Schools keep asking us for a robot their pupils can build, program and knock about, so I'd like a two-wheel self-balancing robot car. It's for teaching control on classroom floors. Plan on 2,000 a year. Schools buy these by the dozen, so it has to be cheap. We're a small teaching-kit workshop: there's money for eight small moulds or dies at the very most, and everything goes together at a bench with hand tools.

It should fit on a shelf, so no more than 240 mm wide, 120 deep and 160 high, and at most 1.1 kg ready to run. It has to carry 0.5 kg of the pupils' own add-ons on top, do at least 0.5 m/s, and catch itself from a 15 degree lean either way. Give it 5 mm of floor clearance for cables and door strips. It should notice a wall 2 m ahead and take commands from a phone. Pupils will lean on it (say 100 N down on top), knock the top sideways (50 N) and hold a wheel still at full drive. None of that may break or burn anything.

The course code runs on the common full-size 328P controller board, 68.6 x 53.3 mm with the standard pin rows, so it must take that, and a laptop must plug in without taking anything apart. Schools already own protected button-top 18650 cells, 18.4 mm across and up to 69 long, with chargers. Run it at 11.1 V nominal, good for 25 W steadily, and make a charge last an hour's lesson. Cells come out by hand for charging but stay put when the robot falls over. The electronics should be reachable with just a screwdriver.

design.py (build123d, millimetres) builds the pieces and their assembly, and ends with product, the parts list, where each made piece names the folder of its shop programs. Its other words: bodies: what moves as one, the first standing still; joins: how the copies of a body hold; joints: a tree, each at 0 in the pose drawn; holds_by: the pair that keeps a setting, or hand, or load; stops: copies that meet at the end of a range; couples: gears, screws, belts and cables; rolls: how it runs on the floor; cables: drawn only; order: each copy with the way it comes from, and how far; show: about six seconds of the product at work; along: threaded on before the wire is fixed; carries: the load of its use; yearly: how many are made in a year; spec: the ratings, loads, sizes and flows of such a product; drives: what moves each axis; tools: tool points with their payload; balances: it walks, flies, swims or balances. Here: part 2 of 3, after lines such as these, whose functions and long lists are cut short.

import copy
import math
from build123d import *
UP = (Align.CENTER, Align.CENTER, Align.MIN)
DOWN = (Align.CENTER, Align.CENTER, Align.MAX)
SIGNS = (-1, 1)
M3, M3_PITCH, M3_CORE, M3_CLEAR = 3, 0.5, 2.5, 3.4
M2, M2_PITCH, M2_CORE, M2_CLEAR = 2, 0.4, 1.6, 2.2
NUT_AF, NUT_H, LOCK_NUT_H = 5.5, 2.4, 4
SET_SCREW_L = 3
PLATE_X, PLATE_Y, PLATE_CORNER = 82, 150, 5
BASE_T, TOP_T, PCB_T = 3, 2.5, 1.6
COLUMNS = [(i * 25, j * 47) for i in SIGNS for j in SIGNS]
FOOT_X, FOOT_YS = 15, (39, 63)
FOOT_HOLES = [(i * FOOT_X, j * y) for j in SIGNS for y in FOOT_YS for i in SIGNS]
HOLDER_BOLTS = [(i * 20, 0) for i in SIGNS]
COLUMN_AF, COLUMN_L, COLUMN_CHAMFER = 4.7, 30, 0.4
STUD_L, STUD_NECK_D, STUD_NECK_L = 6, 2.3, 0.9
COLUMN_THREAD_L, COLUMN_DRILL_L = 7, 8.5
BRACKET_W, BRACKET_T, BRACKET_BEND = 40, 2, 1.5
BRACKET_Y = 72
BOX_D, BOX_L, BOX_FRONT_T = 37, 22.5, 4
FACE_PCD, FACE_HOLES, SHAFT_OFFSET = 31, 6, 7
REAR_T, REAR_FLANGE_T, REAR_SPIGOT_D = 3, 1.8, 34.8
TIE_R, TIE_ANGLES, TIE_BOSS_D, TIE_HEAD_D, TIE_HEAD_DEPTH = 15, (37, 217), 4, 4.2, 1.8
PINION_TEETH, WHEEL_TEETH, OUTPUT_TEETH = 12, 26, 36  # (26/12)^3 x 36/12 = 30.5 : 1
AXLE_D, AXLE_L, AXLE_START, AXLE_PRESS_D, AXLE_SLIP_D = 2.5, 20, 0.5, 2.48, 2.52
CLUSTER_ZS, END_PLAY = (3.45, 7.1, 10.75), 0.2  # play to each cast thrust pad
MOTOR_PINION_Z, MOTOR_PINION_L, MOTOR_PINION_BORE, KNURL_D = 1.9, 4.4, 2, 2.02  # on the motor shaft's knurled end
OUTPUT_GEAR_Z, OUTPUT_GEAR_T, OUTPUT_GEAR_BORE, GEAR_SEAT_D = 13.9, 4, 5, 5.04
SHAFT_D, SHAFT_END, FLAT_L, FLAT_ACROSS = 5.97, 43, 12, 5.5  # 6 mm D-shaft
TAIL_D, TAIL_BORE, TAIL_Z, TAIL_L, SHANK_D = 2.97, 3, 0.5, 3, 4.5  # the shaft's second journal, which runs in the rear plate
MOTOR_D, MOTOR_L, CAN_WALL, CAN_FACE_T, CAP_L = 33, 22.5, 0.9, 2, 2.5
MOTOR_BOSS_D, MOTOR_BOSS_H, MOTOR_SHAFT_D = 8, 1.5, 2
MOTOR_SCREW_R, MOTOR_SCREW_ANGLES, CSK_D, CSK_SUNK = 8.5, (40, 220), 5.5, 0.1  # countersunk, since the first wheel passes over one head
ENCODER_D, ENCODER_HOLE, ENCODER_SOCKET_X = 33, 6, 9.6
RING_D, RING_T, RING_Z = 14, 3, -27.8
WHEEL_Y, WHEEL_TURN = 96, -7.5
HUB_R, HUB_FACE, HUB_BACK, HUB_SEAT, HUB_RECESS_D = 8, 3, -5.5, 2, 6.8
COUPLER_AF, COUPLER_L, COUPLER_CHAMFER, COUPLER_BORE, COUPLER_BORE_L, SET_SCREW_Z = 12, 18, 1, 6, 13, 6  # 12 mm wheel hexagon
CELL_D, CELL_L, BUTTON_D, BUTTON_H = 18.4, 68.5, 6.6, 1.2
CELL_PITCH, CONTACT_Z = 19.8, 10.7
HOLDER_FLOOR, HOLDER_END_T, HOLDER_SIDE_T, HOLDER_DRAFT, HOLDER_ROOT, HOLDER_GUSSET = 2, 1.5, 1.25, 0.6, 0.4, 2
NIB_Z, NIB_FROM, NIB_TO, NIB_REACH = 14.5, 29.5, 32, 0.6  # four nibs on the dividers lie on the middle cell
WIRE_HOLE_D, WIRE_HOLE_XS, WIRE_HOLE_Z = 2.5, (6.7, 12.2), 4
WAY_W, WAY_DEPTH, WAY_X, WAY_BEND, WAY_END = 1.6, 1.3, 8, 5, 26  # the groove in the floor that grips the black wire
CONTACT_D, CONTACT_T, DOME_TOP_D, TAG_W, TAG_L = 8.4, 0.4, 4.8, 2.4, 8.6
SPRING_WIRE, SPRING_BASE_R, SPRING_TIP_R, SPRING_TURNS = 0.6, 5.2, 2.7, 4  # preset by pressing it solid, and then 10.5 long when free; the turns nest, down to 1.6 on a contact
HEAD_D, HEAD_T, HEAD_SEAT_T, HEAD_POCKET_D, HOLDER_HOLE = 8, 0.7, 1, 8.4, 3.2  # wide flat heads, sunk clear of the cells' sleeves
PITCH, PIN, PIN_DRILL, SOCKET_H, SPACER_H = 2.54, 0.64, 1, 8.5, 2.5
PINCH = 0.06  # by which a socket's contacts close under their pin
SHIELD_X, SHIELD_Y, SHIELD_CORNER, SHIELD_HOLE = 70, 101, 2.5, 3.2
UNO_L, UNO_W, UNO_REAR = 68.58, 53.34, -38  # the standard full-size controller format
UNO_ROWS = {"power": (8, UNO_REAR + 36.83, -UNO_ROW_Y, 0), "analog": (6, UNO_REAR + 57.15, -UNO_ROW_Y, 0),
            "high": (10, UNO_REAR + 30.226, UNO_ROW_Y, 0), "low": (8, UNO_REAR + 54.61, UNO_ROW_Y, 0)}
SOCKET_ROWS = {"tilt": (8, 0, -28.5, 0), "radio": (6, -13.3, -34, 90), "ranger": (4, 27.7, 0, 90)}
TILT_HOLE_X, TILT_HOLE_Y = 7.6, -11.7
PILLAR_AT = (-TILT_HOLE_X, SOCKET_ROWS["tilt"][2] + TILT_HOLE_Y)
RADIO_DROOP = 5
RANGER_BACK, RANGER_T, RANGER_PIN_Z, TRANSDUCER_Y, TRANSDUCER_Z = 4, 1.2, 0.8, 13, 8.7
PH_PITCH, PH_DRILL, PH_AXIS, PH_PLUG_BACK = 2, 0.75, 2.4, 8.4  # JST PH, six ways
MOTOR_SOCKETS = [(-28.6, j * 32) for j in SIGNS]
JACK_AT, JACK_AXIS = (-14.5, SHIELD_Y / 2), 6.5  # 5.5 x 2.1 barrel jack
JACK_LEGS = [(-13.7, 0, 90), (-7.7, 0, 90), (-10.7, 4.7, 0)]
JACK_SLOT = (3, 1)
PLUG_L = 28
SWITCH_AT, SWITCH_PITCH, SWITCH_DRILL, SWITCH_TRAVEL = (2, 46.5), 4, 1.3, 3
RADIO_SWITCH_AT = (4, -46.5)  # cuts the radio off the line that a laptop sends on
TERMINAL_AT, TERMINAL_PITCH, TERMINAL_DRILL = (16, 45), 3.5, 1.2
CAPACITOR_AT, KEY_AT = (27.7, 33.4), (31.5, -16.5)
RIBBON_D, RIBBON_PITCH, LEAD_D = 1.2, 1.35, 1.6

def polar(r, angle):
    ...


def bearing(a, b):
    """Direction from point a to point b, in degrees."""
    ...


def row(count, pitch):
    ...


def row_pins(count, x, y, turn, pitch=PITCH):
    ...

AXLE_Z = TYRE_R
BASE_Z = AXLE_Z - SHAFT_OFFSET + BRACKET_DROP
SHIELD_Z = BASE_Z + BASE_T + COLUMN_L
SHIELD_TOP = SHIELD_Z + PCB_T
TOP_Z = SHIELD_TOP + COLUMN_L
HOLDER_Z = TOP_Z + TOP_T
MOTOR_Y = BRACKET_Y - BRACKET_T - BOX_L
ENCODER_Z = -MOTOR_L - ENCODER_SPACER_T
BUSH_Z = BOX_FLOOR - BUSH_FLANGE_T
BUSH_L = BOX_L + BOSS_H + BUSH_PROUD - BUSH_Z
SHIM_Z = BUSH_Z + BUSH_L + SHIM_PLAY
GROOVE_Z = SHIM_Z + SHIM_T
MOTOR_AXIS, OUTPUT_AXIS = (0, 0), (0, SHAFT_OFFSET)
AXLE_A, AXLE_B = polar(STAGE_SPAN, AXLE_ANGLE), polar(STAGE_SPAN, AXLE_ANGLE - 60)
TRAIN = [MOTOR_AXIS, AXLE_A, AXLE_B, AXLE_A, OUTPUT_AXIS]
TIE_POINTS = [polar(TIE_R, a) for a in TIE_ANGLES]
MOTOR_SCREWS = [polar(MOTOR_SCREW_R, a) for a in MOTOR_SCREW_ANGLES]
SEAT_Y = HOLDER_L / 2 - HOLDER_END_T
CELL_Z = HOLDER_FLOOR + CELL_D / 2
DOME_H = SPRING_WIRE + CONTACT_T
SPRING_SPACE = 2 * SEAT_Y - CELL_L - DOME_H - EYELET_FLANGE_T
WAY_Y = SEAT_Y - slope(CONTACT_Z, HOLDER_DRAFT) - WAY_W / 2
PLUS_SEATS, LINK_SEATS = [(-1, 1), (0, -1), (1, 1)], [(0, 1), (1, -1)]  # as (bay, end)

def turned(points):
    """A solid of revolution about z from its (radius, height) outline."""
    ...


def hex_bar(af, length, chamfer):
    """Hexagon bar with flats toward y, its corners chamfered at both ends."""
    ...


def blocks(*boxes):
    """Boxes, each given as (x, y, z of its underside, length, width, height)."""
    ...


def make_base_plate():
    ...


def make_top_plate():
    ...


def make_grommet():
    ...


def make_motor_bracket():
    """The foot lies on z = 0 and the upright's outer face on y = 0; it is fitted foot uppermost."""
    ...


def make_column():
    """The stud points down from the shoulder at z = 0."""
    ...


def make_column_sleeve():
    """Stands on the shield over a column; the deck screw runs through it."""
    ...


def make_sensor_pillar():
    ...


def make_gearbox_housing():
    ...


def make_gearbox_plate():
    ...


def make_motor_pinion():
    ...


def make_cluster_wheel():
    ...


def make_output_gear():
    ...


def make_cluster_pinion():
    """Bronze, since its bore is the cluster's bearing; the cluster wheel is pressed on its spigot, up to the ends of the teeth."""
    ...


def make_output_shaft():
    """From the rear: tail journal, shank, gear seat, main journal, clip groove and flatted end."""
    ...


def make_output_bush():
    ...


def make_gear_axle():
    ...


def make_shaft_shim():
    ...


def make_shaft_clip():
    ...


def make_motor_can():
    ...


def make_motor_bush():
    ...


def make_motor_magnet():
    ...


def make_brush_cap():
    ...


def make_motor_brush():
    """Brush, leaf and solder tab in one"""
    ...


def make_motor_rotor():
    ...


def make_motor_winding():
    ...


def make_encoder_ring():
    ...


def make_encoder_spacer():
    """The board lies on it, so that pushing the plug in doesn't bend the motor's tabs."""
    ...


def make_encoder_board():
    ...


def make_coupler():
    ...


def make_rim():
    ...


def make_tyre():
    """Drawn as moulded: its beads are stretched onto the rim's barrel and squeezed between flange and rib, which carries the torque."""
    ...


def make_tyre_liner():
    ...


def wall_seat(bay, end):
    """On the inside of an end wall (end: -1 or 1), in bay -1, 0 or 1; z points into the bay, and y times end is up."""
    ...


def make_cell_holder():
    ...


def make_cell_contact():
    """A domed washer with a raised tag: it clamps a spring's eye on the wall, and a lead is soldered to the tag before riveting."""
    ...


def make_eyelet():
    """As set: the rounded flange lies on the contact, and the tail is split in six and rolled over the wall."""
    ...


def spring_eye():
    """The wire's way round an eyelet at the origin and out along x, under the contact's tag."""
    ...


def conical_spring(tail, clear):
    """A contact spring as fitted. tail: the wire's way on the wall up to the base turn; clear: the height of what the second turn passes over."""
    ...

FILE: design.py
def make_minus_spring():
    """Its eye is riveted under the contact, and its base turn lies round the contact's rim."""
    return conical_spring([*spring_eye(), (SPRING_BASE_R - 0.3, 0.6), (SPRING_BASE_R - 0.3, 1.5)], DOME_H)


def make_link_spring():
    """Its tail runs through the slot in the divider, and its eye is riveted under the next bay's contact."""
    run = [(CELL_PITCH - x, y) for x, y in spring_eye()] + [(x, 0) for x in (CELL_PITCH - 6, CELL_PITCH / 2, SPRING_BASE_R + 2.5)]
    return conical_spring([*run, (SPRING_BASE_R + 0.8, 0.25), (SPRING_BASE_R - 0.1, 1.2)], SPRING_WIRE)


def make_cell():
    r, shoulder = CELL_D / 2, CELL_L - BUTTON_H
    return turned([(0, 0), (r - 0.4, 0), (r, 0.5), (r, shoulder - 0.5), (r - 0.4, shoulder), (BUTTON_D / 2, shoulder), (BUTTON_D / 2, CELL_L - 0.3), (BUTTON_D / 2 - 0.3, CELL_L), (0, CELL_L)])


# ---- Shield and the bought parts that are soldered to it
def make_shield():
    with BuildPart() as board:
        with BuildSketch():
            RectangleRounded(SHIELD_X, SHIELD_Y, SHIELD_CORNER)
            with Locations(*COLUMNS, PILLAR_AT):
                Circle(SHIELD_HOLE / 2, mode=Mode.SUBTRACT)
            for drill, pins in ((PIN_DRILL, [p for r in (*UNO_ROWS.values(), *SOCKET_ROWS.values()) for p in row_pins(*r)]),
                                (PH_DRILL, [p for at in MOTOR_SOCKETS for p in row_pins(6, *at, 90, PH_PITCH)]),
                                (SWITCH_DRILL, [p for at in (SWITCH_AT, RADIO_SWITCH_AT) for p in row_pins(3, *at, 0, SWITCH_PITCH)]), (TERMINAL_DRILL, row_pins(2, *TERMINAL_AT, 0, TERMINAL_PITCH))):
                with Locations(*pins):
                    Circle(drill / 2, mode=Mode.SUBTRACT)
            with Locations(*[Pos(*JACK_AT) * Rot(0, 0, 90) * Pos(x, y) * Rot(0, 0, turn) for x, y, turn in JACK_LEGS]):
                SlotOverall(*JACK_SLOT, mode=Mode.SUBTRACT)
        extrude(amount=PCB_T)
    return board.part


def pin_header(count, tail=3):
    """The spacer hangs under z = 0, the long pins point down and the solder tails up."""
    with BuildPart() as header:
        with BuildSketch():
            with GridLocations(PITCH, 0, count, 1):
                Rectangle(PITCH - 0.4, PITCH)
            Rectangle(count * PITCH, PITCH - 0.8)
        extrude(amount=-SPACER_H)
        add(blocks(*[(x, 0, -SPACER_H - 6, PIN, PIN, SPACER_H + 6 + tail) for x in row(count, PITCH)]))
    return header.part


def pin_socket(count):
    with BuildPart() as socket:
        Box(count * PITCH, PITCH, SOCKET_H, align=UP)
        add(blocks(*[(x, 0, -3, 0.6, 0.4, 3) for x in row(count, PITCH)]))
        add(blocks(*[(x, 0, SOCKET_H - 6.5, PIN, PIN - PINCH, 6.5) for x in row(count, PITCH)]), mode=Mode.SUBTRACT)
    return socket.part


def make_header_6():
    return pin_header(6)


def make_header_8():
    return pin_header(8)


def make_header_10():
    return pin_header(10)


def make_socket_4():
    return pin_socket(4)


def make_socket_6():
    return pin_socket(6)


def make_socket_8():
    return pin_socket(8)


def make_motor_socket():
    """Side entry: the row of pins lies along y, and the keyed mouth faces +x."""
    with BuildPart() as socket:
        add(blocks((2.45, 0, 0, 7.6, 13.9, 4.8)))
        add(blocks((4, 0, 0.6, 6, 12.6, 3.6), (5, 0, 4, 4, 8, 1)), mode=Mode.SUBTRACT)
        add(blocks(*[box for y in row(6, PH_PITCH) for box in ((0, y, -3.4, 0.5, 0.5, 3.4), (2.5, y, PH_AXIS - 0.25, 4, 0.5, 0.5))]))
    return socket.part


def make_motor_plug():
    with BuildPart() as plug:
        add(blocks((4.2, 0, 0.6, 6.4, 12.6, 3.6), (5.2, 0, 4, 4, 7.8, 0.6), (PH_PLUG_BACK - 0.5, 0, 0.4, 1, 13.8, 4.2)))
        add(blocks(*[(3, y, PH_AXIS - 0.25, 4, 0.5 - PINCH, 0.5) for y in row(6, PH_PITCH)]), mode=Mode.SUBTRACT)
    return plug.part


def barrel_jack():
    """The mouth lies on x = 0 and faces +x."""
    with BuildPart() as jack:
        add(blocks((-1.75, 0, 0, 3.5, 9, 11), (-7.2, 0, 0, 14.4, 9, JACK_AXIS)))
        with Locations(Plane.YZ.offset(-14.4)):
            with Locations((0, JACK_AXIS)):
                Cylinder(4.2, 14.4, align=UP)
        with Locations(Plane.YZ):
            with Locations((0, JACK_AXIS)):
                Cylinder(2.85, 10, align=DOWN, mode=Mode.SUBTRACT)
                with Locations((0, 0, -1.5)):
                    Cylinder(1.05, 9, align=DOWN)
        # The centre pin's lug, riveted on the back
        with BuildSketch(Plane.YZ.offset(-14.4)):
            Rectangle(2.4, JACK_AXIS, align=(Align.CENTER, Align.MIN))
            with Locations((0, JACK_AXIS)):
                Circle(1.7)
                Circle(0.6, mode=Mode.SUBTRACT)
        extrude(amount=-0.3)
    return jack.part


def make_power_jack():
    with BuildPart() as jack:
        add(barrel_jack())
        with Locations(*[Pos(x, y, -3.2) * Rot(0, 0, turn) for x, y, turn in JACK_LEGS]):
            Box(2.2, 0.5, 6, align=UP)
    return jack.part


def make_power_plug():
    """Along z, from the jack's mouth outward: sleeve, grip and ribbed strain relief."""
    ribs = [p for k in range(4) for p in ((4 - 0.25 * k, 20 + 2 * k), (3.9 - 0.25 * k, 21.2 + 2 * k), (3.2 - 0.25 * k, 21.2 + 2 * k), (3.1 - 0.25 * k, 22 + 2 * k))]
    grip = 1.05 - PINCH / 4
    return turned([(grip, -9), (2.5, -9), (2.75, -8.7), (2.75, 0), (4.5, 0), (5, 0.6), (4.8, 18), (4.2, 19), *ribs, (0, PLUG_L), (0, -1), (grip, -1)])


def make_switch_case():
    with BuildPart() as case:
        add(blocks((0, 0, 0, 13, 6, 6.2), *[(x, 0, -3.2, 1, 0.5, 3.2) for x in row(3, SWITCH_PITCH)]))
        add(blocks((0, 1, 0.5, 7.1 + SWITCH_TRAVEL, 3.1, 5.2), (0, 2.5, 1.05, 4 + SWITCH_TRAVEL, 2, 4.1)), mode=Mode.SUBTRACT)
    return case.part


def make_switch_slider():
    with BuildPart() as slider:
        add(blocks((0, 1, 0.55, 7, 3, 5.1), (0, 4.75, 1.1, 4, 4.5, 4)))
    return slider.part


def make_terminal_block():
    with BuildPart() as block:
        with BuildSketch(Plane.YZ):
            Polygon((-3.1, 0), (4.2, 0), (4.2, 5.5), (2.6, 9), (-2.4, 9), (-3.1, 5.5), align=None)
        extrude(amount=TERMINAL_PITCH + 0.2, both=True)
        for x in row(2, TERMINAL_PITCH):
            with Locations((x, 0, 9)):
                Cylinder(1.4, 2, align=DOWN, mode=Mode.SUBTRACT)
            add(blocks((x, 2.7, 1.2, 2.5, 4, 3.3), (x, 2.7, 0, 0.9, 4, 1.2), (x, 0, 6.4, 0.5, 2.6, 1)), mode=Mode.SUBTRACT)
            add(blocks((x, 0, -3.2, 0.8, 0.8, 3.2)))
    return block.part


def chip_capacitor(height):
    with BuildPart() as capacitor:
        add(blocks((0, 0, 0, 6.6, 6.6, 1.2)))
        chamfer(capacitor.edges().filter_by(Axis.Z).group_by(Axis.X)[0], 1)
        Cylinder(3.15, height, align=UP)
        fillet(capacitor.edges().sort_by(Axis.Z)[-1], 0.5)
        with Locations((0, 0, 2.4)):
            Torus(3.3, 0.45, mode=Mode.SUBTRACT)  # the can's crimp
    return capacitor.part


def make_bulk_capacitor():
    return chip_capacitor(7.7)


# ---- Controller (one bought unit): z = 0 is the top of its board, x and y are the shield's
def make_controller_board():
    with BuildPart() as board:
        with BuildSketch():
            with Locations((UNO_REAR, -UNO_W / 2)):
                Polygon((0, 0), (66, 0), (66, 2.5), (UNO_L, 5), (UNO_L, 38), (66, 40.5), (66, 51.8), (64.5, UNO_W), (0, UNO_W), align=None)
                with Locations((14, 2.5), (15.2, 50.8), (66, 7.6), (66, 35.6)):
                    Circle(1.6, mode=Mode.SUBTRACT)
        extrude(amount=-PCB_T)
    return board.part


def make_controller_sockets():
    """The four socket rows, the jack, the processor, the regulator and the programming header."""
    with BuildPart() as parts:
        for count, x, y, _ in UNO_ROWS.values():
            add(blocks((x, y, 0, count * PITCH, PITCH, SOCKET_H)))
            add(blocks(*[(*p, SOCKET_H - 6.5, PIN, PIN - PINCH, 6.5) for p in row_pins(count, x, y, 0)]), mode=Mode.SUBTRACT)
        add(Pos(UNO_REAR - 2.5, -19) * Rot(0, 0, 180) * barrel_jack())
        add(blocks((8, -10.3, 0, 35.5, 9.5, 7), (-33, -8, 0, 3.5, 6.5, 1.7), (-19, 9, 0, 10, 4, 1.6), (-32, 22, 0, 6, 6, 3.5), (26.8, 1.3, 0, 5, 7.6, SPACER_H), (-17, -23.5, 0, 4.5, 2.6, 2.2)))
        add(blocks(*[(26.8 + x, 1.3 + y, 0, PIN, PIN, 8.5) for x in row(2, PITCH) for y in row(3, PITCH)]))
    return parts.part


def make_controller_metal():
    """USB-C shell, crystal, the jack's lugs and the solder joints."""
    with BuildPart() as parts:
        with BuildSketch(Plane.YZ.offset(UNO_REAR - 1)):
            with Locations((11.4, 1.6)):
                SlotOverall(9, 3.2)
                SlotOverall(8.4, 2.6, mode=Mode.SUBTRACT)
        extrude(amount=7.4)
        with BuildSketch():
            with Locations((-26.5, 0)):
                SlotOverall(11, 4.5, rotation=90)
        extrude(amount=3.5)
        add(blocks((-30.5, -23.7, 0, 2.6, 0.4, 4.4)))
        with BuildSketch(Plane.XZ.offset(23.5)):
            with Locations((-30.5, -PCB_T)):
                SlotOverall(4.6, 2.2, rotation=90)
                Rectangle(3, 3, align=(Align.CENTER, Align.MIN), mode=Mode.SUBTRACT)
        extrude(amount=0.4)
        add(blocks((-33.5, -19, -PCB_T - 2.3, 0.4, 2.2, 2.3)))
        with Locations(*[(*p, -PCB_T) for r in UNO_ROWS.values() for p in row_pins(*r)]):
            Cone(0.2, 0.9, 1.5, align=DOWN)
    return parts.part


# ---- Plug-in modules (bought units): z = 0 is the underside of the board, over the middle of the pins
def module_board(outline, pins, thickness=PCB_T, holes=()):
    x, y, length, width = outline
    with BuildPart() as board:
        with BuildSketch():
            with Locations((x, y)):
                RectangleRounded(length, width, 0.6)
            with Locations(*pins):
                Circle(PIN_DRILL / 2, mode=Mode.SUBTRACT)
            for hole in holes:
                with Locations(hole):
                    Circle(1.55, mode=Mode.SUBTRACT)
        extrude(amount=thickness)
    return board.part


def make_tilt_board():
    return module_board((0, -6.5, 20.4, 15.8), row_pins(8, 0, 0, 0), holes=[(i * TILT_HOLE_X, TILT_HOLE_Y) for i in SIGNS])


def make_tilt_parts():
    with BuildPart() as parts:
        add(pin_header(8))
        with Locations(*[(x, 0, PCB_T) for x in row(8, PITCH)]):
            Cone(0.9, 0.3, 1, align=UP)  # solder joints
        add(blocks((0, -7.5, PCB_T, 4, 4, 0.9), (-8.3, -6, PCB_T, 3, 1.6, 1.1), (4, -6, PCB_T, 0.8, 1.6, 0.6), (6.5, -6, PCB_T, 0.8, 1.6, 0.6)))
    return parts.part


def make_tilt_capacitor():
    with BuildPart() as capacitor:
        add(blocks((0, -12.2, PCB_T, 3.2, 1.6, 1.7)))
    return capacitor.part


def make_radio_board():
    with BuildPart() as board:
        add(module_board((-17.6, 0, 37.6, 16), row_pins(6, 0, 0, 90), 1))
    return board.part


def make_radio_chip_board():
    with BuildPart() as board:
        add(blocks((-21.5, 0, 1, 27, 13, 0.8), (-22, 0, 1.8, 8, 8, 0.9), (-13, 0, 1.8, 6, 8, 0.9)))
        add(blocks(*[(x - 18, j * 6.7, 1, 0.9, 0.6, 0.6) for x in row(13, 1.5) for j in SIGNS]))  # its soldered edge pads
    return board.part


def make_radio_sleeve():
    with BuildPart() as sleeve:
        with BuildSketch(Plane.YZ.offset(-3)):
            Polygon((-8.2, -0.2), (8.2, -0.2), (8.2, 1.3), (6.6, 2.2), (4.2, 2.9), (-4.2, 2.9), (-6.6, 2.2), (-8.2, 1.3), align=None)
            Polygon((-8, 0), (8, 0), (8, 1.15), (6.5, 2), (4.1, 2.7), (-4.1, 2.7), (-6.5, 2), (-8, 1.15), align=None, mode=Mode.SUBTRACT)
        extrude(amount=-27.5)
    return sleeve.part


def make_radio_header():
    return pin_header(6, tail=2.2)


# The ranger stands upright: z = 0 is the top of its socket, and it looks along +x
def make_ranger_board():
    with BuildPart() as board:
        with BuildSketch(Plane.YZ.offset(RANGER_BACK)):
            with Locations((0, TRANSDUCER_Z)):
                Rectangle(45, 20)
                with GridLocations(41.5, 16.5, 2, 2):
                    Circle(0.9, mode=Mode.SUBTRACT)
        extrude(amount=RANGER_T)
    return board.part


def make_ranger_parts():
    """The angled header and the three chips on the back."""
    with BuildPart() as parts:
        add(blocks((RANGER_BACK - SPACER_H / 2, 0, RANGER_PIN_Z - PITCH / 2, SPACER_H, 4 * PITCH, PITCH)))
        for y in row(4, PITCH):
            add(blocks((0, y, -6, PIN, PIN, 6 + RANGER_PIN_Z), (1, y, RANGER_PIN_Z - PIN / 2, 2 + PIN, PIN, PIN)))
        add(blocks(*[(RANGER_BACK - 0.8, y, 5, 1.6, 4, 8.8) for y in row(3, 16)]))
    return parts.part


def make_ranger_crystal():
    with BuildPart() as crystal:
        with BuildSketch(Plane.YZ.offset(RANGER_BACK + RANGER_T)):
            with Locations((0, TRANSDUCER_Z + 7.5)):
                SlotOverall(10, 3.8)
        extrude(amount=3.2)
    return crystal.part


def make_transducer():
    return turned([(0, 0), (7.9, 0), (7.9, 12.3), (7.5, 12.7), (6.3, 12.7), (6.3, 11.8), (0, 11.8)])


def make_transducer_mesh():
    with BuildPart() as mesh:
        with Locations((0, 0, 11.8)):
            Cylinder(6.3, 0.4, align=UP)
    return mesh.part


# ---- Screws and nuts
def screw(d, length, head, top):
    """A cross-recessed screw; head: its outline as (radius, height), from the shank up to the axis."""
    r = d / 2
    with BuildPart() as part:
        add(turned([(0, -length), (r - 0.12 * d, -length), (r, 0.12 * d - length), *head]))
        with BuildSketch(Plane.XZ, Plane.YZ):
            Polygon((-0.55 * d, top), (-0.15 * d, top - 0.5 * d), (0.15 * d, top - 0.5 * d), (0.55 * d, top), align=None)
        extrude(amount=0.11 * d, both=True, mode=Mode.SUBTRACT)
    return part.part


def pan_screw(d, length, head_d, head_h):
    r = head_d / 2
    return screw(d, length, [(d / 2, 0), (r, 0), (r, 0.43 * head_h), (0.88 * r, 0.75 * head_h), (0.58 * r, head_h), (0, head_h)], head_h)


def wafer_screw(length):
    return screw(M3, length, [(M3 / 2, 0), (2.75, 0), (2.75, 0.8), (2.45, 1.1), (0, 1.1)], 1.1)


def make_deck_screw():
    return pan_screw(M3, 40, 5.6, 2.4)


def make_foot_screw():
    return wafer_screw(10)


def make_pillar_screw():
    return wafer_screw(6)


def make_holder_screw():
    return screw(M3, 8, [(M3 / 2, 0), (HEAD_D / 2, 0), (HEAD_D / 2, HEAD_T - 0.2), (HEAD_D / 2 - 0.3, HEAD_T), (0, HEAD_T)], HEAD_T)


def make_face_screw():
    return pan_screw(M3, 6, 5.6, 2.4)


def make_motor_screw():
    return screw(M3, 5, [(M3 / 2, (M3 - CSK_D) / 2), (CSK_D / 2, 0), (0, 0)], 0)


def make_gearbox_screw():
    return pan_screw(M2, 20, 4, 1.6)


def make_set_screw():
    with BuildPart() as part:
        add(turned([(0, -SET_SCREW_L), (1.15, -SET_SCREW_L), (M3 / 2, 0.36 - SET_SCREW_L), (M3 / 2, 0), (0, 0)]))
        with BuildSketch():
            RegularPolygon(0.75, 6, major_radius=False)
        extrude(amount=-1.2, mode=Mode.SUBTRACT)
    return part.part


def make_nut():
    with BuildPart() as nut:
        add(hex_bar(NUT_AF, NUT_H, 0.5))
        Hole(M3 / 2)
    return nut.part


def make_lock_nut():
    with BuildPart() as nut:
        add(hex_bar(NUT_AF, NUT_H, 0.5))
        with Locations((0, 0, NUT_H)):
            Cone(2.6, 2.2, LOCK_NUT_H - NUT_H, align=UP)
        Hole(M3 / 2)
    return nut.part


# ---- Places. Copy 1 of a pair is the right one (-y); the left one is it turned half a turn about z
SIDES = [Rot(0, 0, 0), Rot(0, 0, 180)]
FLIP = Rot(180, 0, 0)
DRIVES = [side * Pos(0, -MOTOR_Y, AXLE_Z - SHAFT_OFFSET) * Rot(90, 0, 0) for side in SIDES]
SHAFTS = [drive * Pos(*OUTPUT_AXIS) * Rot(0, 0, WHEEL_TURN) for drive in DRIVES]
WHEELS = [shaft * Pos(0, 0, WHEEL_Y - MOTOR_Y) for shaft in SHAFTS]
ENCODERS = [drive * Pos(0, 0, ENCODER_Z) * Rot(0, 180, 0) for drive in DRIVES]
PH_PLACES = [e * Pos(ENCODER_SOCKET_X, 0, PCB_T) for e in ENCODERS] + [Pos(*at, SHIELD_TOP) * Rot(0, 0, 180) for at in MOTOR_SOCKETS]
HOLDER = Pos(0, 0, HOLDER_Z)
CONTROLLER = Pos(0, 0, SHIELD_Z - SPACER_H - SOCKET_H)
MODULE_Z = SHIELD_TOP + SOCKET_H + SPACER_H
TILT = Pos(*SOCKET_ROWS["tilt"][1:3], MODULE_Z)
RADIO = Pos(*SOCKET_ROWS["radio"][1:3], MODULE_Z + 0.1) * Rot(0, -RADIO_DROOP, 0)
RANGER = Pos(*SOCKET_ROWS["ranger"][1:3], SHIELD_TOP + SOCKET_H)
TRANSDUCERS = [RANGER * Pos(RANGER_BACK + RANGER_T, j * TRANSDUCER_Y, TRANSDUCER_Z) * Rot(0, 90, 0) for j in SIGNS]
JACK = Pos(*JACK_AT, SHIELD_TOP) * Rot(0, 0, 90)
SWITCHES = [Pos(*SWITCH_AT, SHIELD_TOP), Pos(*RADIO_SWITCH_AT, SHIELD_TOP) * Rot(0, 0, 180)]


def on_row(pins, z):
    return Pos(pins[1], pins[2], z) * Rot(0, 0, pins[3])


def pinion_place(stage, z):
    """The pinion of a stage, with a tooth toward the wheel that it drives."""
    return Pos(*TRAIN[stage], z) * Rot(0, 0, bearing(TRAIN[stage], TRAIN[stage + 1]))


def wheel_place(stage, z, teeth):
    """The wheel of a stage, with a gap toward its pinion."""
    return Pos(*TRAIN[stage + 1], z) * Rot(0, 0, bearing(TRAIN[stage + 1], TRAIN[stage]) + 180 / teeth)


def seat(bay, end, turn=0):
    return HOLDER * wall_seat(bay, end) * Rot(0, 0, turn)


# In series: black wire, rear cell, link, middle cell, link, front cell, red wire
CONTACTS = [seat(-1, -1, 35), *[seat(*at, turn) for at, turn in zip(PLUS_SEATS, (0, 0, 220))]]
CELLS = [HOLDER * Pos(bay * CELL_PITCH, -plus * (SEAT_Y - SPRING_SPACE), CELL_Z) * Rot(-90 * plus, 0, 0) for bay, plus in PLUS_SEATS]

if __name__ == "__main__":
    nut, deck_screw, face_screw, column, sleeve = make_nut(), make_deck_screw(), make_face_screw(), make_column(), make_column_sleeve()
    switch_case, switch_slider = make_switch_case(), make_switch_slider()
    foot_screw, lock_nut, encoder_spacer = make_foot_screw(), make_lock_nut(), make_encoder_spacer()
    bracket, housing, gearbox_plate, bush, axle = make_motor_bracket(), make_gearbox_housing(), make_gearbox_plate(), make_output_bush(), make_gear_axle()
    motor_pinion, cluster_pinion, cluster_wheel, output_gear = make_motor_pinion(), make_cluster_pinion(), make_cluster_wheel(), make_output_gear()
    shaft, shim, clip, gearbox_screw, motor_screw = make_output_shaft(), make_shaft_shim(), make_shaft_clip(), make_gearbox_screw(), make_motor_screw()
    can, magnet, cap, brush, rotor, winding, motor_bush = make_motor_can(), make_motor_magnet(), make_brush_cap(), make_motor_brush(), make_motor_rotor(), make_motor_winding(), make_motor_bush()
    ring, encoder, motor_socket, motor_plug = make_encoder_ring(), make_encoder_board(), make_motor_socket(), make_motor_plug()
    coupler, set_screw, rim, tyre, liner = make_coupler(), make_set_screw(), make_rim(), make_tyre(), make_tyre_liner()
    contact, eyelet, link_spring, cell, holder_screw = make_cell_contact(), make_eyelet(), make_link_spring(), make_cell(), make_holder_screw()
    header_8, pillar_screw, transducer, mesh = make_header_8(), make_pillar_screw(), make_transducer(), make_transducer_mesh()
    assembly = Compound(children=[
        Pos(0, 0, BASE_Z) * make_base_plate(),  # Base plate-1
        Pos(0, 0, BASE_Z) * make_grommet(),  # Grommet-1
        Pos(0, 0, TOP_Z) * make_top_plate(),  # Top plate-1
        *[Pos(*at, BASE_Z + BASE_T) * column for at in COLUMNS],  # Column
        *[Pos(*at, SHIELD_TOP) * sleeve for at in COLUMNS],  # Column sleeve
        *[side * Pos(0, -BRACKET_Y, BASE_Z) * FLIP * bracket for side in SIDES],  # Motor bracket
        *[Pos(*at, BASE_Z + BASE_T) * foot_screw for at in FOOT_HOLES],  # Foot screw
        *[Pos(*at, BASE_Z - BRACKET_T) * FLIP * lock_nut for at in FOOT_HOLES],  # Lock nut
        *[Pos(*at, HOLDER_Z) * deck_screw for at in COLUMNS],  # Deck screw
        *[Pos(*at, z) * FLIP * nut for z, holes in ((BASE_Z, COLUMNS), (TOP_Z, HOLDER_BOLTS)) for at in holes],  # Nut
        *[drive * Pos(i * FACE_PCD / 2, 0, BOX_L + BRACKET_T) * face_screw for drive in DRIVES for i in SIGNS],  # Face screw
        *[drive * housing for drive in DRIVES],  # Gearbox housing
        *[drive * gearbox_plate for drive in DRIVES],  # Gearbox plate
        *[drive * Pos(*at, BOX_L - TIE_HEAD_DEPTH) * gearbox_screw for drive in DRIVES for at in TIE_POINTS],  # Gearbox screw
        *[drive * Pos(*at, REAR_T - CSK_SUNK) * motor_screw for drive in DRIVES for at in MOTOR_SCREWS],  # Motor screw
        *[drive * Pos(*at, AXLE_START) * axle for drive in DRIVES for at in (AXLE_A, AXLE_B)],  # Gear axle
        *[drive * pinion_place(0, MOTOR_PINION_Z) * motor_pinion for drive in DRIVES],  # Motor pinion
        *[drive * wheel_place(k, z, WHEEL_TEETH) * cluster_wheel for drive in DRIVES for k, z in enumerate(CLUSTER_ZS)],  # Cluster wheel
        *[drive * pinion_place(k + 1, z) * cluster_pinion for drive in DRIVES for k, z in enumerate(CLUSTER_ZS)],  # Cluster pinion
        *[drive * wheel_place(3, OUTPUT_GEAR_Z, OUTPUT_TEETH) * output_gear for drive in DRIVES],  # Output gear
        *[place * Pos(0, 0, TAIL_Z) * shaft for place in SHAFTS],  # Output shaft
        *[place * Pos(0, 0, BUSH_Z) * bush for place in SHAFTS],  # Output bush
        *[place * Pos(0, 0, SHIM_Z) * shim for place in SHAFTS],  # Shaft shim
        *[place * Pos(0, 0, GROOVE_Z + 0.025) * clip for place in SHAFTS],  # Shaft clip
        *[drive * can for drive in DRIVES],  # Motor can
        *[drive * Rot(0, 0, turn) * magnet for drive in DRIVES for turn in (-65, 115)],  # Motor magnet
        *[drive * Pos(0, 0, z) * motor_bush for drive in DRIVES for z in (MOTOR_BOSS_H - 2.5, -MOTOR_L - 1)],  # Motor bush
        *[drive * cap for drive in DRIVES],  # Brush cap
        *[drive * Rot(0, 0, turn) * brush for drive in DRIVES for turn in (0, 180)],  # Motor brush
        *[drive * rotor for drive in DRIVES],  # Motor rotor
        *[drive * Rot(0, 0, turn) * winding for drive in DRIVES for turn in (0, 120, 240)],  # Motor winding
        *[drive * Pos(0, 0, RING_Z - RING_T) * ring for drive in DRIVES],  # Encoder ring
        *[drive * Pos(0, 0, ENCODER_Z) * encoder_spacer for drive in DRIVES],  # Encoder spacer
        *[place * encoder for place in ENCODERS],  # Encoder board
        *[place * motor_socket for place in PH_PLACES],  # Motor socket
        *[place * motor_plug for place in PH_PLACES],  # Motor plug
        *[place * Pos(0, 0, -COUPLER_L) * Rot(0, 0, 90) * coupler for place in WHEELS],  # Coupler
        *[place * Pos(0, 0, SET_SCREW_Z - COUPLER_L) * Rot(0, turn, 0) * Pos(0, 0, r + SET_SCREW_L) * set_screw for place in WHEELS for turn, r in ((90, FLAT_ACROSS - SHAFT_D / 2), (-90, SHAFT_D / 2))],  # Set screw
        *[place * rim for place in WHEELS],  # Rim
        *[place * liner for place in WHEELS],  # Tyre liner
        *[place * tyre for place in WHEELS],  # Tyre
        *[place * Pos(0, 0, HUB_SEAT) * Rot(0, 0, 20) * face_screw for place in WHEELS],  # Wheel screw
        Pos(0, 0, SHIELD_Z) * make_shield(),  # Shield-1
        on_row(UNO_ROWS["analog"], SHIELD_Z) * make_header_6(),  # Header 6-1
        *[on_row(UNO_ROWS[name], SHIELD_Z) * header_8 for name in ("power", "low")],  # Header 8
        on_row(UNO_ROWS["high"], SHIELD_Z) * make_header_10(),  # Header 10-1
        on_row(SOCKET_ROWS["ranger"], SHIELD_TOP) * make_socket_4(),  # Socket 4-1
        on_row(SOCKET_ROWS["radio"], SHIELD_TOP) * make_socket_6(),  # Socket 6-1
        on_row(SOCKET_ROWS["tilt"], SHIELD_TOP) * make_socket_8(),  # Socket 8-1
        JACK * make_power_jack(),  # Power jack-1
        JACK * Pos(0, 0, JACK_AXIS) * Rot(0, 90, 0) * make_power_plug(),  # Power plug-1
        *[place * switch_case for place in SWITCHES],  # Switch case
        *[place * Pos(SWITCH_TRAVEL / 2, 0) * switch_slider for place in SWITCHES],  # Switch slider
        Pos(*TERMINAL_AT, SHIELD_TOP) * make_terminal_block(),  # Terminal block-1
        Pos(*CAPACITOR_AT, SHIELD_TOP) * make_bulk_capacitor(),  # Bulk capacitor-1
        CONTROLLER * make_controller_board(),  # Controller board-1
        CONTROLLER * make_controller_sockets(),  # Controller sockets-1
        CONTROLLER * make_controller_metal(),  # Controller metal parts-1
        Pos(*PILLAR_AT, SHIELD_TOP) * make_sensor_pillar(),  # Sensor pillar-1
        *[place * pillar_screw for place in (Pos(*PILLAR_AT, SHIELD_Z) * FLIP, Pos(*PILLAR_AT, MODULE_Z + PCB_T))],  # Pillar screw
        TILT * make_tilt_board(),  # Tilt sensor board-1
        TILT * make_tilt_parts(),  # Tilt sensor parts-1
        TILT * make_tilt_capacitor(),  # Tilt sensor capacitor-1
        on_row(SOCKET_ROWS["radio"], MODULE_Z) * make_radio_header(),  # Radio header-1
        RADIO * make_radio_board(),  # Radio board-1
        RADIO * make_radio_chip_board(),  # Radio chip board-1
        RADIO * make_radio_sleeve(),  # Radio sleeve-1
        RANGER * make_ranger_board(),  # Ranger board-1
        RANGER * make_ranger_parts(),  # Ranger parts-1
        RANGER * make_ranger_crystal(),  # Ranger crystal-1
        *[place * transducer for place in TRANSDUCERS],  # Transducer
        *[place * mesh for place in TRANSDUCERS],  # Transducer mesh
        HOLDER * make_cell_holder(),  # Cell holder-1
        *[HOLDER * Pos(*at, HEAD_SEAT_T) * holder_screw for at in HOLDER_BOLTS],  # Holder screw
        *[place * contact for place in CONTACTS],  # Cell contact
        *[place * eyelet for place in CONTACTS],  # Eyelet
        CONTACTS[0] * make_minus_spring(),  # Minus spring-1

        *[seat(*at, 180) * link_spring for at in LINK_SEATS],  # Link spring
        *[place * cell for place in CELLS],  # Cell
    ])


# ---- Cables
def wire(d, finish, points):
    """A wire on the frame through the points; it leaves and arrives along its first and last stretch."""
    points = [Vector(p) for p in points]
    ways = [(b - a).normalized() for a, b in zip(points, points[1:])]
    headings = [ways[0], *[(u + v).normalized() for u, v in zip(ways, ways[1:])], ways[-1]]
    return {"d": d, "finish": finish, "through": [["frame", [round(v, 2) for v in p], [round(v, 3) for v in h]] for p, h in zip(points, headings)]}


def motor_cable(j):
    """Six-way flat cable of the side j (-1 right, 1 left), pin 1 to pin 1: from the shield round the back, through the grommet, and in a loop to the encoder."""
    plug_x, plug_y, plug_z = MOTOR_SOCKETS[1][0] - PH_PLUG_BACK, MOTOR_SOCKETS[1][1], SHIELD_TOP + PH_AXIS
    end_x, end_y, end_z = ENCODER_SOCKET_X + PH_PLUG_BACK, MOTOR_Y + ENCODER_Z - PCB_T - PH_AXIS, AXLE_Z - SHAFT_OFFSET
    level = BASE_Z + BASE_T + 6.5
    # Stations as (middle, direction across the cable)
    above = [((plug_x, plug_y, plug_z), (0, 1, 0)), ((plug_x - 2, plug_y, plug_z), (0, 1, 0)), ((-46.5, 32, 89), (-0.1, 1, 0.1)), ((-52, 31.5, 80), (-0.35, 0.9, 0)),
             ((-49.5, 30, 71.5), (-0.5, 0.7, -0.35)), ((-42, 28, 66.5), (-0.35, 0.5, -0.8)), ((-31, 25, 64), (-0.1, 0.2, -1)), ((-16, 22, level), (0, 0, -1)), ((-4, 18, level - 1), (0, 0, -1))]
    below = [((2.5, 9.5, level - 0.5), (0, 0, -1)), ((2.5, 2.4, level - 3.4), (0, 0.7, -0.7)), ((2.5, 0, BASE_Z - 0.5), (0, 1, 0)), ((7, -1, 47), (0, 1, 0)), ((18, -4.5, 42), (0.1, 1, -0.3)),
             ((29, -1.5, 35), (-0.5, 0.5, -0.7)), ((33, 8.5, 29.5), (-0.2, 0, -1)), ((28, 17, end_z), (0, 0, -1)), ((end_x + 2, end_y, end_z), (0, 0, -1)), ((end_x, end_y, end_z), (0, 0, -1))]
    stations = [(Vector(x, j * y, z), Vector(across)) for (x, y, z), across in above] + [(Vector(j * x, j * y, z), Vector(j * u, j * v, w)) for (x, y, z), (u, v, w) in below]
    pitches = [PH_PITCH] * 2 + [RIBBON_PITCH] * (len(stations) - 4) + [PH_PITCH] * 2
    return [wire(RIBBON_D, "#e8ecf4 plastic", [middle + across.normalized() * k * pitch for (middle, across), pitch in zip(stations, pitches)]) for k in row(6, 1)]


def battery_lead():
    """From the plug up round the top plate's rear edge, along the holder's end wall and through it to the tags; the black wire lies in the floor's groove."""
    x, y, z, hole_z = JACK_AT[0], JACK_AT[1] + PLUG_L, SHIELD_TOP + JACK_AXIS, HOLDER_Z + WIRE_HOLE_Z
    black_x, red_x = WIRE_HOLE_XS
    way_z, edge = HOLDER_Z + HOLDER_FLOOR - WAY_DEPTH + LEAD_D / 2, -PLATE_X / 2
    black_tag, red_tag = [(CONTACTS[k] * Pos(TAG_L - 0.5, 0, DOME_H)).position for k in (0, 3)]
    loop = [(x, y, z), (x, y + 0.5, z), (x + 1, y + 5, z + 5), (x + 1.5, y, z + 11), (-21, 64, 111), (-34, 52, 113.5), (edge - 2, 44, 118), (edge + 0.3, 40.5, 123), (-30, 40.5, 124.5), (-10, 41.5, 124)]
    red = [(px + 0.85, py, pz) if k < 4 else (px, py + 1.2, pz - 1.2 * (k < 6)) for k, (px, py, pz) in enumerate(loop)]
    black = [(px - 0.85, py, pz) if k < 4 else (px, py - 1, pz + 1) for k, (px, py, pz) in enumerate(loop)]
    red += [(6, 44.5, hole_z), (red_x, 38.5, hole_z), (red_x + 0.1, SEAT_Y - 0.4, hole_z + 0.2), red_tag]
    bend = [(WAY_X - WAY_BEND + u, WAY_BEND - WAY_Y + v, way_z) for u, v in (polar(WAY_BEND, angle) for angle in (0, -30, -60, -90))]
    black += [(1.5, 42.5, hole_z), (black_x, 38, hole_z), (black_x + 0.4, SEAT_Y, hole_z - 0.1), (WAY_X - 0.1, NIB_TO, hole_z - 0.7), (WAY_X, WAY_END, way_z + WAY_DEPTH), (WAY_X, WAY_END - 8, way_z),
              (WAY_X, WAY_END - 12, way_z), (WAY_X, -WAY_END, way_z), *bend, (0, -WAY_Y, way_z), (-5.5, -WAY_Y, way_z), (-CELL_PITCH / 2, -WAY_Y, way_z + 1), black_tag]
    return [wire(LEAD_D, "#c8202a plastic", red), wire(LEAD_D, "black plastic", black)]


# ---- The product
def copies(name, side=None, count=1):
    """Names of a piece's copies: all of them, or those of one side (1 right, 2 left) that has count of them."""
    first = (side - 1) * count if side else 0
    return [f"{name}-{first + k + 1}" for k in range(count)]


def made(folder, material, finish, **more):
    return {"folder": folder, "material": material, "finish": finish, **more}


def bought(name, material, finish, grams, **more):
    return {"bought": name, "material": material, "finish": finish, "grams": grams, **more}


def thread(male, d, start, end):
    return {"male": male, "d": d, "pitch": {M3: M3_PITCH, M2: M2_PITCH}[d], "from": list(start), "to": list(end)}


def put(names, way, travel):
    return {"put": [names] if isinstance(names, str) else names, "from": list(way), "travel": travel}


ABOVE, BELOW = (0, 0, 1), (0, 0, -1)
HANDS = {1: "right", 2: "left"}
MOTOR = "DC motor 520, 12 V, 10000 rpm, 2.4 A stalled"
UNO = "controller module ATmega328P, UNO R3 format, USB-C, 7-12 V"
TILT_MODULE = "tilt sensor module GY-521 (MPU-6050), 5 V"
RADIO_MODULE = "Bluetooth Low Energy serial module HM-10 (ZS-040), 5 V"  # pins from the right edge inward: STATE, RXD, TXD, GND, VCC, EN
RANGER_MODULE = "ultrasonic ranger module HC-SR04, 5 V"
SLIDE_SWITCH = "slide switch SPDT, angled, 30 V 3 A"
MOTOR_PARTS = {"Motor can": 1, "Motor magnet": 2, "Motor bush": 2, "Brush cap": 1, "Motor brush": 2, "Motor rotor": 1, "Motor winding": 3}


def side_bodies(s):
    hand = HANDS[s]
    turning = ["Output gear", "Output shaft", "Shaft clip", "Coupler", "Rim", "Tyre liner", "Tyre", "Wheel screw"]
    return {f"{hand} wheel": [f"{name}-{s}" for name in turning] + copies("Set screw", s, 2),
            **{f"{hand} cluster {k + 1}": list(pair) for k, pair in enumerate(zip(copies("Cluster wheel", s, 3), copies("Cluster pinion", s, 3)))},
            f"{hand} rotor": [f"Motor rotor-{s}", f"Motor pinion-{s}", f"Encoder ring-{s}", *copies("Motor winding", s, 3)]}


def train_names(s):
    return [f"{HANDS[s]} {name}" for name in ("rotor", "cluster 1", "cluster 2", "cluster 3", "wheel")]


def side_joints(s):
    heights = (0, *CLUSTER_ZS, BUSH_Z + BUSH_L / 2)
    return [{"name": name, "type": "hinge", "on": "frame", "moves": name, "at": [round(v, 4) for v in (DRIVES[s - 1] * Pos(*at, z)).position], "axis": [0, 1, 0]}
            for name, at, z in zip(train_names(s), TRAIN, heights)][::-1]


def side_couples(s):
    names = train_names(s)
    pinions, wheels = [f"Motor pinion-{s}", *copies("Cluster pinion", s, 3)], [*copies("Cluster wheel", s, 3), f"Output gear-{s}"]
    return [{"follows": names[k], "drive": names[k + 1], "ratio": -(OUTPUT_TEETH if k == 3 else WHEEL_TEETH) / PINION_TEETH, "between": [pinions[k], wheels[k]]} for k in (3, 2, 1, 0)]


def side_joins(s):
    pressed = [("Motor pinion", "Motor rotor"), ("Encoder ring", "Motor rotor"), ("Output gear", "Output shaft"), ("Output bush", "Gearbox housing")]
    return [*[[f"{a}-{s}", f"{b}-{s}", "press"] for a, b in pressed],
            [f"Tyre-{s}", f"Rim-{s}", "snap"],  # a stretch fit: the beads spring over the flange and are squeezed in their grooves
            *[[a, b, "press"] for a, b in zip(copies("Cluster wheel", s, 3), copies("Cluster pinion", s, 3))],
            *[[axle, f"Gearbox plate-{s}", "press"] for axle in copies("Gear axle", s, 2)],
            *[[f"Encoder board-{s}", tab, "solder"] for tab in copies("Motor brush", s, 2)],
            [f"Motor socket-{s}", f"Encoder board-{s}", "solder"], [f"Motor socket-{s + 2}", "Shield-1", "solder"],
            *[[f"Motor plug-{k}", f"Motor socket-{k}", "press"] for k in (s, s + 2)]]  # pushed in by hand and held by sprung contacts


def side_groups(s):
    """Gearmotor and wheel of one side, built on the bench. Clusters and bush are reamed after pressing. The whole train is meshed and greased in the open;
    the housing then slides down the output shaft, and its funnels catch the axles."""
    hand, j = HANDS[s], SIGNS[s - 1]
    out, inward = (0, j, 0), (0, -j, 0)
    flat = tuple(round(v, 4) for v in (SHAFTS[s - 1] * Pos(1, 0, 0)).position - SHAFTS[s - 1].position)
    back = tuple(-v for v in flat)
    clusters = [f"{hand} cluster gear {k}" for k in (1, 2, 3)]
    return [*[{"group": name, "steps": [{"put": [pinion]}, put(wheel, inward, 6)]} for name, pinion, wheel in zip(clusters, copies("Cluster pinion", s, 3), copies("Cluster wheel", s, 3))],
            {"group": f"{hand} shaft", "steps": [{"put": [f"Output shaft-{s}"]}, put(f"Output gear-{s}", inward, 20)]},
            {"group": f"{hand} housing", "steps": [{"put": [f"Gearbox housing-{s}"]}, put(f"Output bush-{s}", inward, 30)]},
            {"group": f"{hand} encoder", "steps": [{"put": [f"Encoder board-{s}"]}, put(f"Motor socket-{s}", inward, 8)]},
            {"group": f"{hand} gearmotor", "steps": [
                {"put": [c for name, count in MOTOR_PARTS.items() for c in copies(name, s, count)]},
                put(f"Motor pinion-{s}", out, 8), put(f"Gearbox plate-{s}", out, 12), put(copies("Motor screw", s, 2), out, 12), put(copies("Gear axle", s, 2), out, 10),
                *[put("@" + name, out, 22) for name in clusters], put(f"@{hand} shaft", out, 22), put(f"@{hand} housing", out, 45), put(copies("Gearbox screw", s, 2), out, 25),
                put(f"Shaft shim-{s}", out, 18), put(f"Shaft clip-{s}", back, 12),
                put(f"Encoder spacer-{s}", inward, 12), put(f"@{hand} encoder", inward, 12), put(f"Encoder ring-{s}", inward, 8)]},
            {"group": f"{hand} road wheel", "steps": [{"put": [f"Rim-{s}"]}, put(f"Tyre liner-{s}", out, 28), put(f"Tyre-{s}", out, 28)]}], [
        put(f"@{hand} gearmotor", inward, 25), put(copies("Face screw", s, 2), out, 10), put(f"Coupler-{s}", out, 16),
        put(f"Set screw-{2 * s - 1}", flat, 8), put(f"Set screw-{2 * s}", back, 8), put(f"@{hand} road wheel", out, 25), put(f"Wheel screw-{s}", out, 20)]


ON_SHIELD = ["Socket 4-1", "Socket 6-1", "Socket 8-1", "Power jack-1", "Terminal block-1", "Bulk capacitor-1"]
UNDER_SHIELD = ["Header 6-1", *copies("Header 8", count=2), "Header 10-1"]

product = {
    "name": "Two-wheel self-balancing robot car",
    "yearly": 2000,
    "pieces": {
        "Base plate": made("base_plate", "aluminium 5052-H32", "#1e1e20 paint"),
        "Top plate": made("top_plate", "acrylic", "#101012 plastic"),
        "Column": made("column", "brass C360", "brass", threads=[thread(True, M3, (0, 0, -STUD_NECK_L), (0, 0, -STUD_L)), thread(False, M3, (0, 0, COLUMN_L), (0, 0, COLUMN_L - COLUMN_THREAD_L))]),
        "Column sleeve": made("column_sleeve", "brass C360", "brass"),
        "Sensor pillar": made("sensor_pillar", "brass C360", "brass"),
        "Motor bracket": made("motor_bracket", "steel HC260LA", "black paint"),
        "Gearbox housing": made("gearbox_housing", "zinc", "zinc"),
        "Gearbox plate": made("gearbox_plate", "zinc", "zinc"),
        "Motor pinion": made("motor_pinion", "brass C360", "brass"),
        "Cluster wheel": made("cluster_wheel", "steel C45", "steel"),
        "Cluster pinion": made("cluster_pinion", "phosphor bronze", "bronze"),
        "Output gear": made("output_gear", "steel C45", "steel"),
        "Output shaft": made("output_shaft", "stainless steel 303", "stainless steel"),
        "Output bush": made("output_bush", "phosphor bronze", "bronze"),
        "Encoder board": made("encoder_board", "FR4", "#b5202a plastic"),
        "Coupler": made("coupler", "brass C360", "brass"),
        "Rim": made("rim", "ABS", "#0a78dc paint"),  # vacuum metallised under its blue lacquer
        "Tyre": made("tyre", "rubber NR", "black rubber"),
        "Tyre liner": made("tyre_liner", "foam", "dark grey foam"),
        "Shield": made("shield", "FR4", "#143c64 plastic"),
        "Cell holder": made("cell_holder", "PP", "#222224 plastic"),
        "Cell contact": made("cell_contact", "brass C260", "nickel"),
        # Set, wheel, face, motor, gearbox and holder screws carry a locking patch, and the columns' studs take threadlocker
        "Deck screw": bought("pan-head cross screw M3x40, class 4.8", "steel", "nickel", 2.2, threads=[thread(True, M3, (0, 0, 0), (0, 0, -40))]),
        "Foot screw": bought("wafer-head cross screw M3x10", "steel", "nickel", 0.7, threads=[thread(True, M3, (0, 0, 0), (0, 0, -10))]),
        "Pillar screw": bought("wafer-head cross screw M3x6", "steel", "nickel", 0.5, threads=[thread(True, M3, (0, 0, 0), (0, 0, -6))]),
        "Holder screw": bought("wafer-head cross screw M3x8, head 8 x 0.7, with nylon locking patch", "steel", "nickel", 0.7, threads=[thread(True, M3, (0, 0, 0), (0, 0, -8))]),
        "Face screw": {"bought": "ISO7045 M3x6"},
        "Wheel screw": {"bought": "ISO7045 M3x6"},
        "Motor screw": bought("countersunk cross screw M3x5, head 5.5", "steel", "zinc steel", 0.35, threads=[thread(True, M3, (0, 0, (M3 - CSK_D) / 2), (0, 0, -5))]),  # fills the 2 of thread that the motor's face has, and stays clear of the windings
        "Gearbox screw": {"bought": "ISO7045 M2x20"},
        "Set screw": {"bought": "ISO4026 M3x3"},
        "Nut": {"bought": "ISO4032 M3"},
        "Lock nut": {"bought": "ISO10511 M3"},
        "Grommet": bought("open grommet for an 18 hole in a 3 panel, bore 15", "rubber EPDM", "black rubber", 0.8),
        "Encoder spacer": bought("nylon washer 8.4 x 16 x 2", "PA6", "white plastic", 0.3),
        "Gear axle": {"bought": "ISO2338 2.5x20"},
        "Shaft clip": {"bought": "DIN6799 5"},
        "Shaft shim": bought("shim washer DIN 988 6x12x0.3", "steel", "steel", 0.2),
        "Motor can": bought(MOTOR, "steel", "zinc steel", 25, threads=[thread(False, M3, (*p, 0), (*p, -CAN_FACE_T)) for p in MOTOR_SCREWS]),
        "Motor magnet": bought(MOTOR, "ferrite", "dark grey plastic", 7),
        "Motor bush": bought(MOTOR, "bronze", "bronze", 0.3),
        "Brush cap": bought(MOTOR, "PA6", "black plastic", 2),
        "Motor brush": bought(MOTOR, "phosphor bronze", "copper", 0.15),
        "Motor rotor": bought(MOTOR, "steel", "steel", 12),
        "Motor winding": bought(MOTOR, "copper", "copper", 2.5),
        "Encoder ring": bought("encoder ring magnet 14 x 2 x 3, 22 poles", "bonded ferrite", "black plastic", 1.6),
        "Motor socket": bought("connector JST S6B-PH-K, 6 ways, 2 A", "PA6", "white plastic", 0.4),
        "Motor plug": bought("cable plug JST PHR-6, 6 ways, 2 A", "PA6", "white plastic", 0.4),
        "Header 6": bought("pin header 1x6, 2.54", "PBT-GF30", "black plastic", 0.4),
        "Header 8": bought("pin header 1x8, 2.54", "PBT-GF30", "black plastic", 0.5),
        "Header 10": bought("pin header 1x10, 2.54", "PBT-GF30", "black plastic", 0.6),
        "Socket 4": bought("pin socket 1x4, 2.54", "PBT-GF30", "black plastic", 0.4),
        "Socket 6": bought("pin socket 1x6, 2.54", "PBT-GF30", "black plastic", 0.6),
        "Socket 8": bought("pin socket 1x8, 2.54", "PBT-GF30", "black plastic", 0.8),
        "Power jack": bought("barrel jack DC-005, 5.5 x 2.1, 24 V 5 A", "PBT-GF30", "black plastic", 1.6),
        "Power plug": bought("barrel plug 5.5 x 2.1, 24 V 5 A", "PVC", "black plastic", 4),
        "Switch case": bought(SLIDE_SWITCH, "steel", "nickel", 1),
        "Switch slider": bought(SLIDE_SWITCH, "acetal (POM)", "black plastic", 0.25),
        "Terminal block": bought("screw terminal block, 2 ways, 3.5 pitch, 10 A", "PA6", "#3c9a58 plastic", 1.2),
        "Bulk capacitor": bought("electrolytic capacitor 100 uF 25 V, 6.3 x 7.7", "aluminium", "aluminium", 0.5),
        "Controller board": bought(UNO, "FR4", "#4a3a22 plastic", 11),
        "Controller sockets": bought(UNO, "PBT-GF30", "black plastic", 10),
        "Controller metal parts": bought(UNO, "tin", "tin", 3),
        "Tilt sensor board": bought(TILT_MODULE, "FR4", "#4a7880 plastic", 1),
        "Tilt sensor parts": bought(TILT_MODULE, "PBT-GF30", "black plastic", 0.7),
        "Tilt sensor capacitor": bought(TILT_MODULE, "epoxy", "#e0b050 plastic", 0.03),
        "Radio header": bought(RADIO_MODULE, "PBT-GF30", "black plastic", 0.4),
        "Radio board": bought(RADIO_MODULE, "FR4", "#2f7fb0 plastic", 1.4),
        "Radio chip board": bought(RADIO_MODULE, "FR4", "#66783a plastic", 1),
        "Radio sleeve": bought(RADIO_MODULE, "PVC", "clear", 0.3),
        "Ranger board": bought(RANGER_MODULE, "FR4", "#2a6490 plastic", 2.3),
        "Ranger parts": bought(RANGER_MODULE, "PBT-GF30", "black plastic", 0.8),
        "Ranger crystal": bought(RANGER_MODULE, "steel", "nickel", 0.5),
        "Transducer": bought(RANGER_MODULE, "aluminium", "aluminium", 2.3),
        "Transducer mesh": bought(RANGER_MODULE, "PA6", "#303032 plastic", 0.05),
        "Eyelet": bought("tubular rivet DIN 7340, 3 x 3.5", "brass C260", "brass", 0.1, set=True),
        "Minus spring": bought("conical battery contact spring with eye, wire 0.6, preset, free length 10.5", "phosphor bronze", "nickel", 0.28, flexible=True),
        "Link spring": bought("conical battery contact spring with link and eye, wire 0.6, preset, free length 10.5", "phosphor bronze", "nickel", 0.3, flexible=True),
        "Cell": bought("protected lithium-ion cell 18650, button top, 18.4 x 68.5, 3.7 V 2600 mAh, cuts off at 2.5 V, 4.3 V and 7 A", "steel", "#26303c plastic", 48),
    },
    "bodies": {"frame": ["Base plate-1"], **side_bodies(1), **side_bodies(2), "switch": ["Switch slider-1"], "radio switch": ["Switch slider-2"]},
    "joins": [
        *side_joins(1), *side_joins(2),
        *[[name, "Shield-1", "solder"] for name in (*ON_SHIELD, *UNDER_SHIELD, *copies("Switch case", count=2))],
        # Modules and plug are pushed in by hand, held by sprung contacts, and pull out again
        *[["Controller sockets-1", name, "press"] for name in UNDER_SHIELD],
        ["Tilt sensor parts-1", "Socket 8-1", "press"],
        ["Radio header-1", "Socket 6-1", "press"], ["Ranger parts-1", "Socket 4-1", "press"], ["Power plug-1", "Power jack-1", "press"],
        *[[f"Eyelet-{k}", name, "stake"] for k in range(1, 5) for name in ("Cell holder-1", f"Cell contact-{k}")],
        ["Eyelet-1", "Minus spring-1", "stake"], ["Eyelet-2", "Link spring-1", "stake"], ["Eyelet-3", "Link spring-2", "stake"],
        # Each cell is pressed on its plus contact with 3.5 N; the outer two snap under the lips, and the middle one under the nibs
        *[[cell, "Cell holder-1", "snap"] for cell in copies("Cell", count=3)],
    ],
    "joints": [*side_joints(1), *side_joints(2),
               {"name": "power switch", "type": "slide", "on": "frame", "moves": "switch", "at": [*SWITCH_AT, SHIELD_TOP + 3], "axis": [-1, 0, 0], "range": [0, SWITCH_TRAVEL],
                "holds_by": ["Switch slider-1", "Switch case-1"]},
               {"name": "radio switch", "type": "slide", "on": "frame", "moves": "radio switch", "at": [*RADIO_SWITCH_AT, SHIELD_TOP + 3], "axis": [1, 0, 0], "range": [0, SWITCH_TRAVEL],
                "holds_by": ["Switch slider-2", "Switch case-2"]}],
    "stops": [{"joint": name, "at": at, "between": [f"Switch slider-{k}", f"Switch case-{k}"]} for k, name in enumerate(("power switch", "radio switch"), 1) for at in (0, SWITCH_TRAVEL)],
    "couples": side_couples(1) + side_couples(2),
    # The motor gives 11 mN m an ampere above the 0.1 A that it takes idle: 4.4 mN m at its rated 0.5 A, and 19 at the driver's limit of 1.85 A.
    # Through 30.5 : 1 at 75% that is 0.10 and 0.43 N m; 330 rpm free, 200 under load
    "drives": [{"joint": f"{HANDS[s]} wheel", "by": [f"Motor can-{s}", f"Motor rotor-{s}"], "rated": 0.1, "peak": 0.43, "speed": 1200, "brake": False} for s in HANDS],
    # The payload lies on either free end of the top plate, or is bolted to the spare holes there; the cells carry none
    "tools": [{"on": "Top plate-1", "at": [0, -FOOT_YS[1], HOLDER_Z], "payload_kg": 0.5}],
    "carries": [{"on": ["Top plate-1"], "newtons": 5}],
    "balances": True,  # it also leans 15 degrees each way about the axle and steers by the wheels' difference
    "rolls": {"along": [1, 0, 0], "wheels": [[f"{HANDS[s]} wheel", f"Tyre-{s}"] for s in HANDS]},
    # Rails
    #   Pack 11.1 V (12.6 full), 1.2 A rated, 3.9 A with both motors at their limit: three protected cells in series, battery lead, 5 A power jack,
    #     4 A resettable fuse, 6.7 A power transistor. The left slide switch turns that transistor fully on or off, for drives and logic alike; there is no other stop button.
    #     The pack feeds both drivers, the controller's Vin and the regulator. Each cell's own guard opens it at 2.5 V, or at 7 A, so also on a short in lead or plug;
    #     before that, at 9.6 V, the controller puts the drivers to sleep. The cells are charged outside the robot, and a diode keeps the controller's own jack off them.
    #   Terminal block, 9 to 12 V in place of the pack: its plus joins ahead of the fuse through a 5 A diode, and its minus through the jack's break contact,
    #     so with the pack plugged in it is dead and cannot charge the cells.
    #   5 V, 0.1 A of 0.5: 78M05 on the shield, for the drivers' reference, tilt sensor, radio, ranger and both encoders.
    # Loads and inputs
    #   Each motor: a DRV8874 bridge on the shield (6 A peak, 0.2 ohm), which chops at 1.85 A in a stall or a reversal, under the plugs' 2 A, and then loses 0.7 W;
    #     only braking from free speed passes that, with 2.3 A for some hundredths of a second.
    #     Ways 1 and 6 of that side's flat cable. Speed and direction: D6 and D12 (right), D5 and D8 (left); sleep: D10. No brakes: the bridge shorts the winding.
    #   Encoders: supply on ways 2 and 5, channels on ways 3 and 4, to the controller's D2 and A3 (right), D3 and D4 (left).
    #   Tilt sensor: I2C on A4 and A5. Ranger: A1 and A2. Radio: D1, and D0 through the right slide switch. Pack voltage: A0. Start key: D7. All through the shield's copper and sockets.
    "cables": [*motor_cable(-1), *motor_cable(1), *battery_lead()],
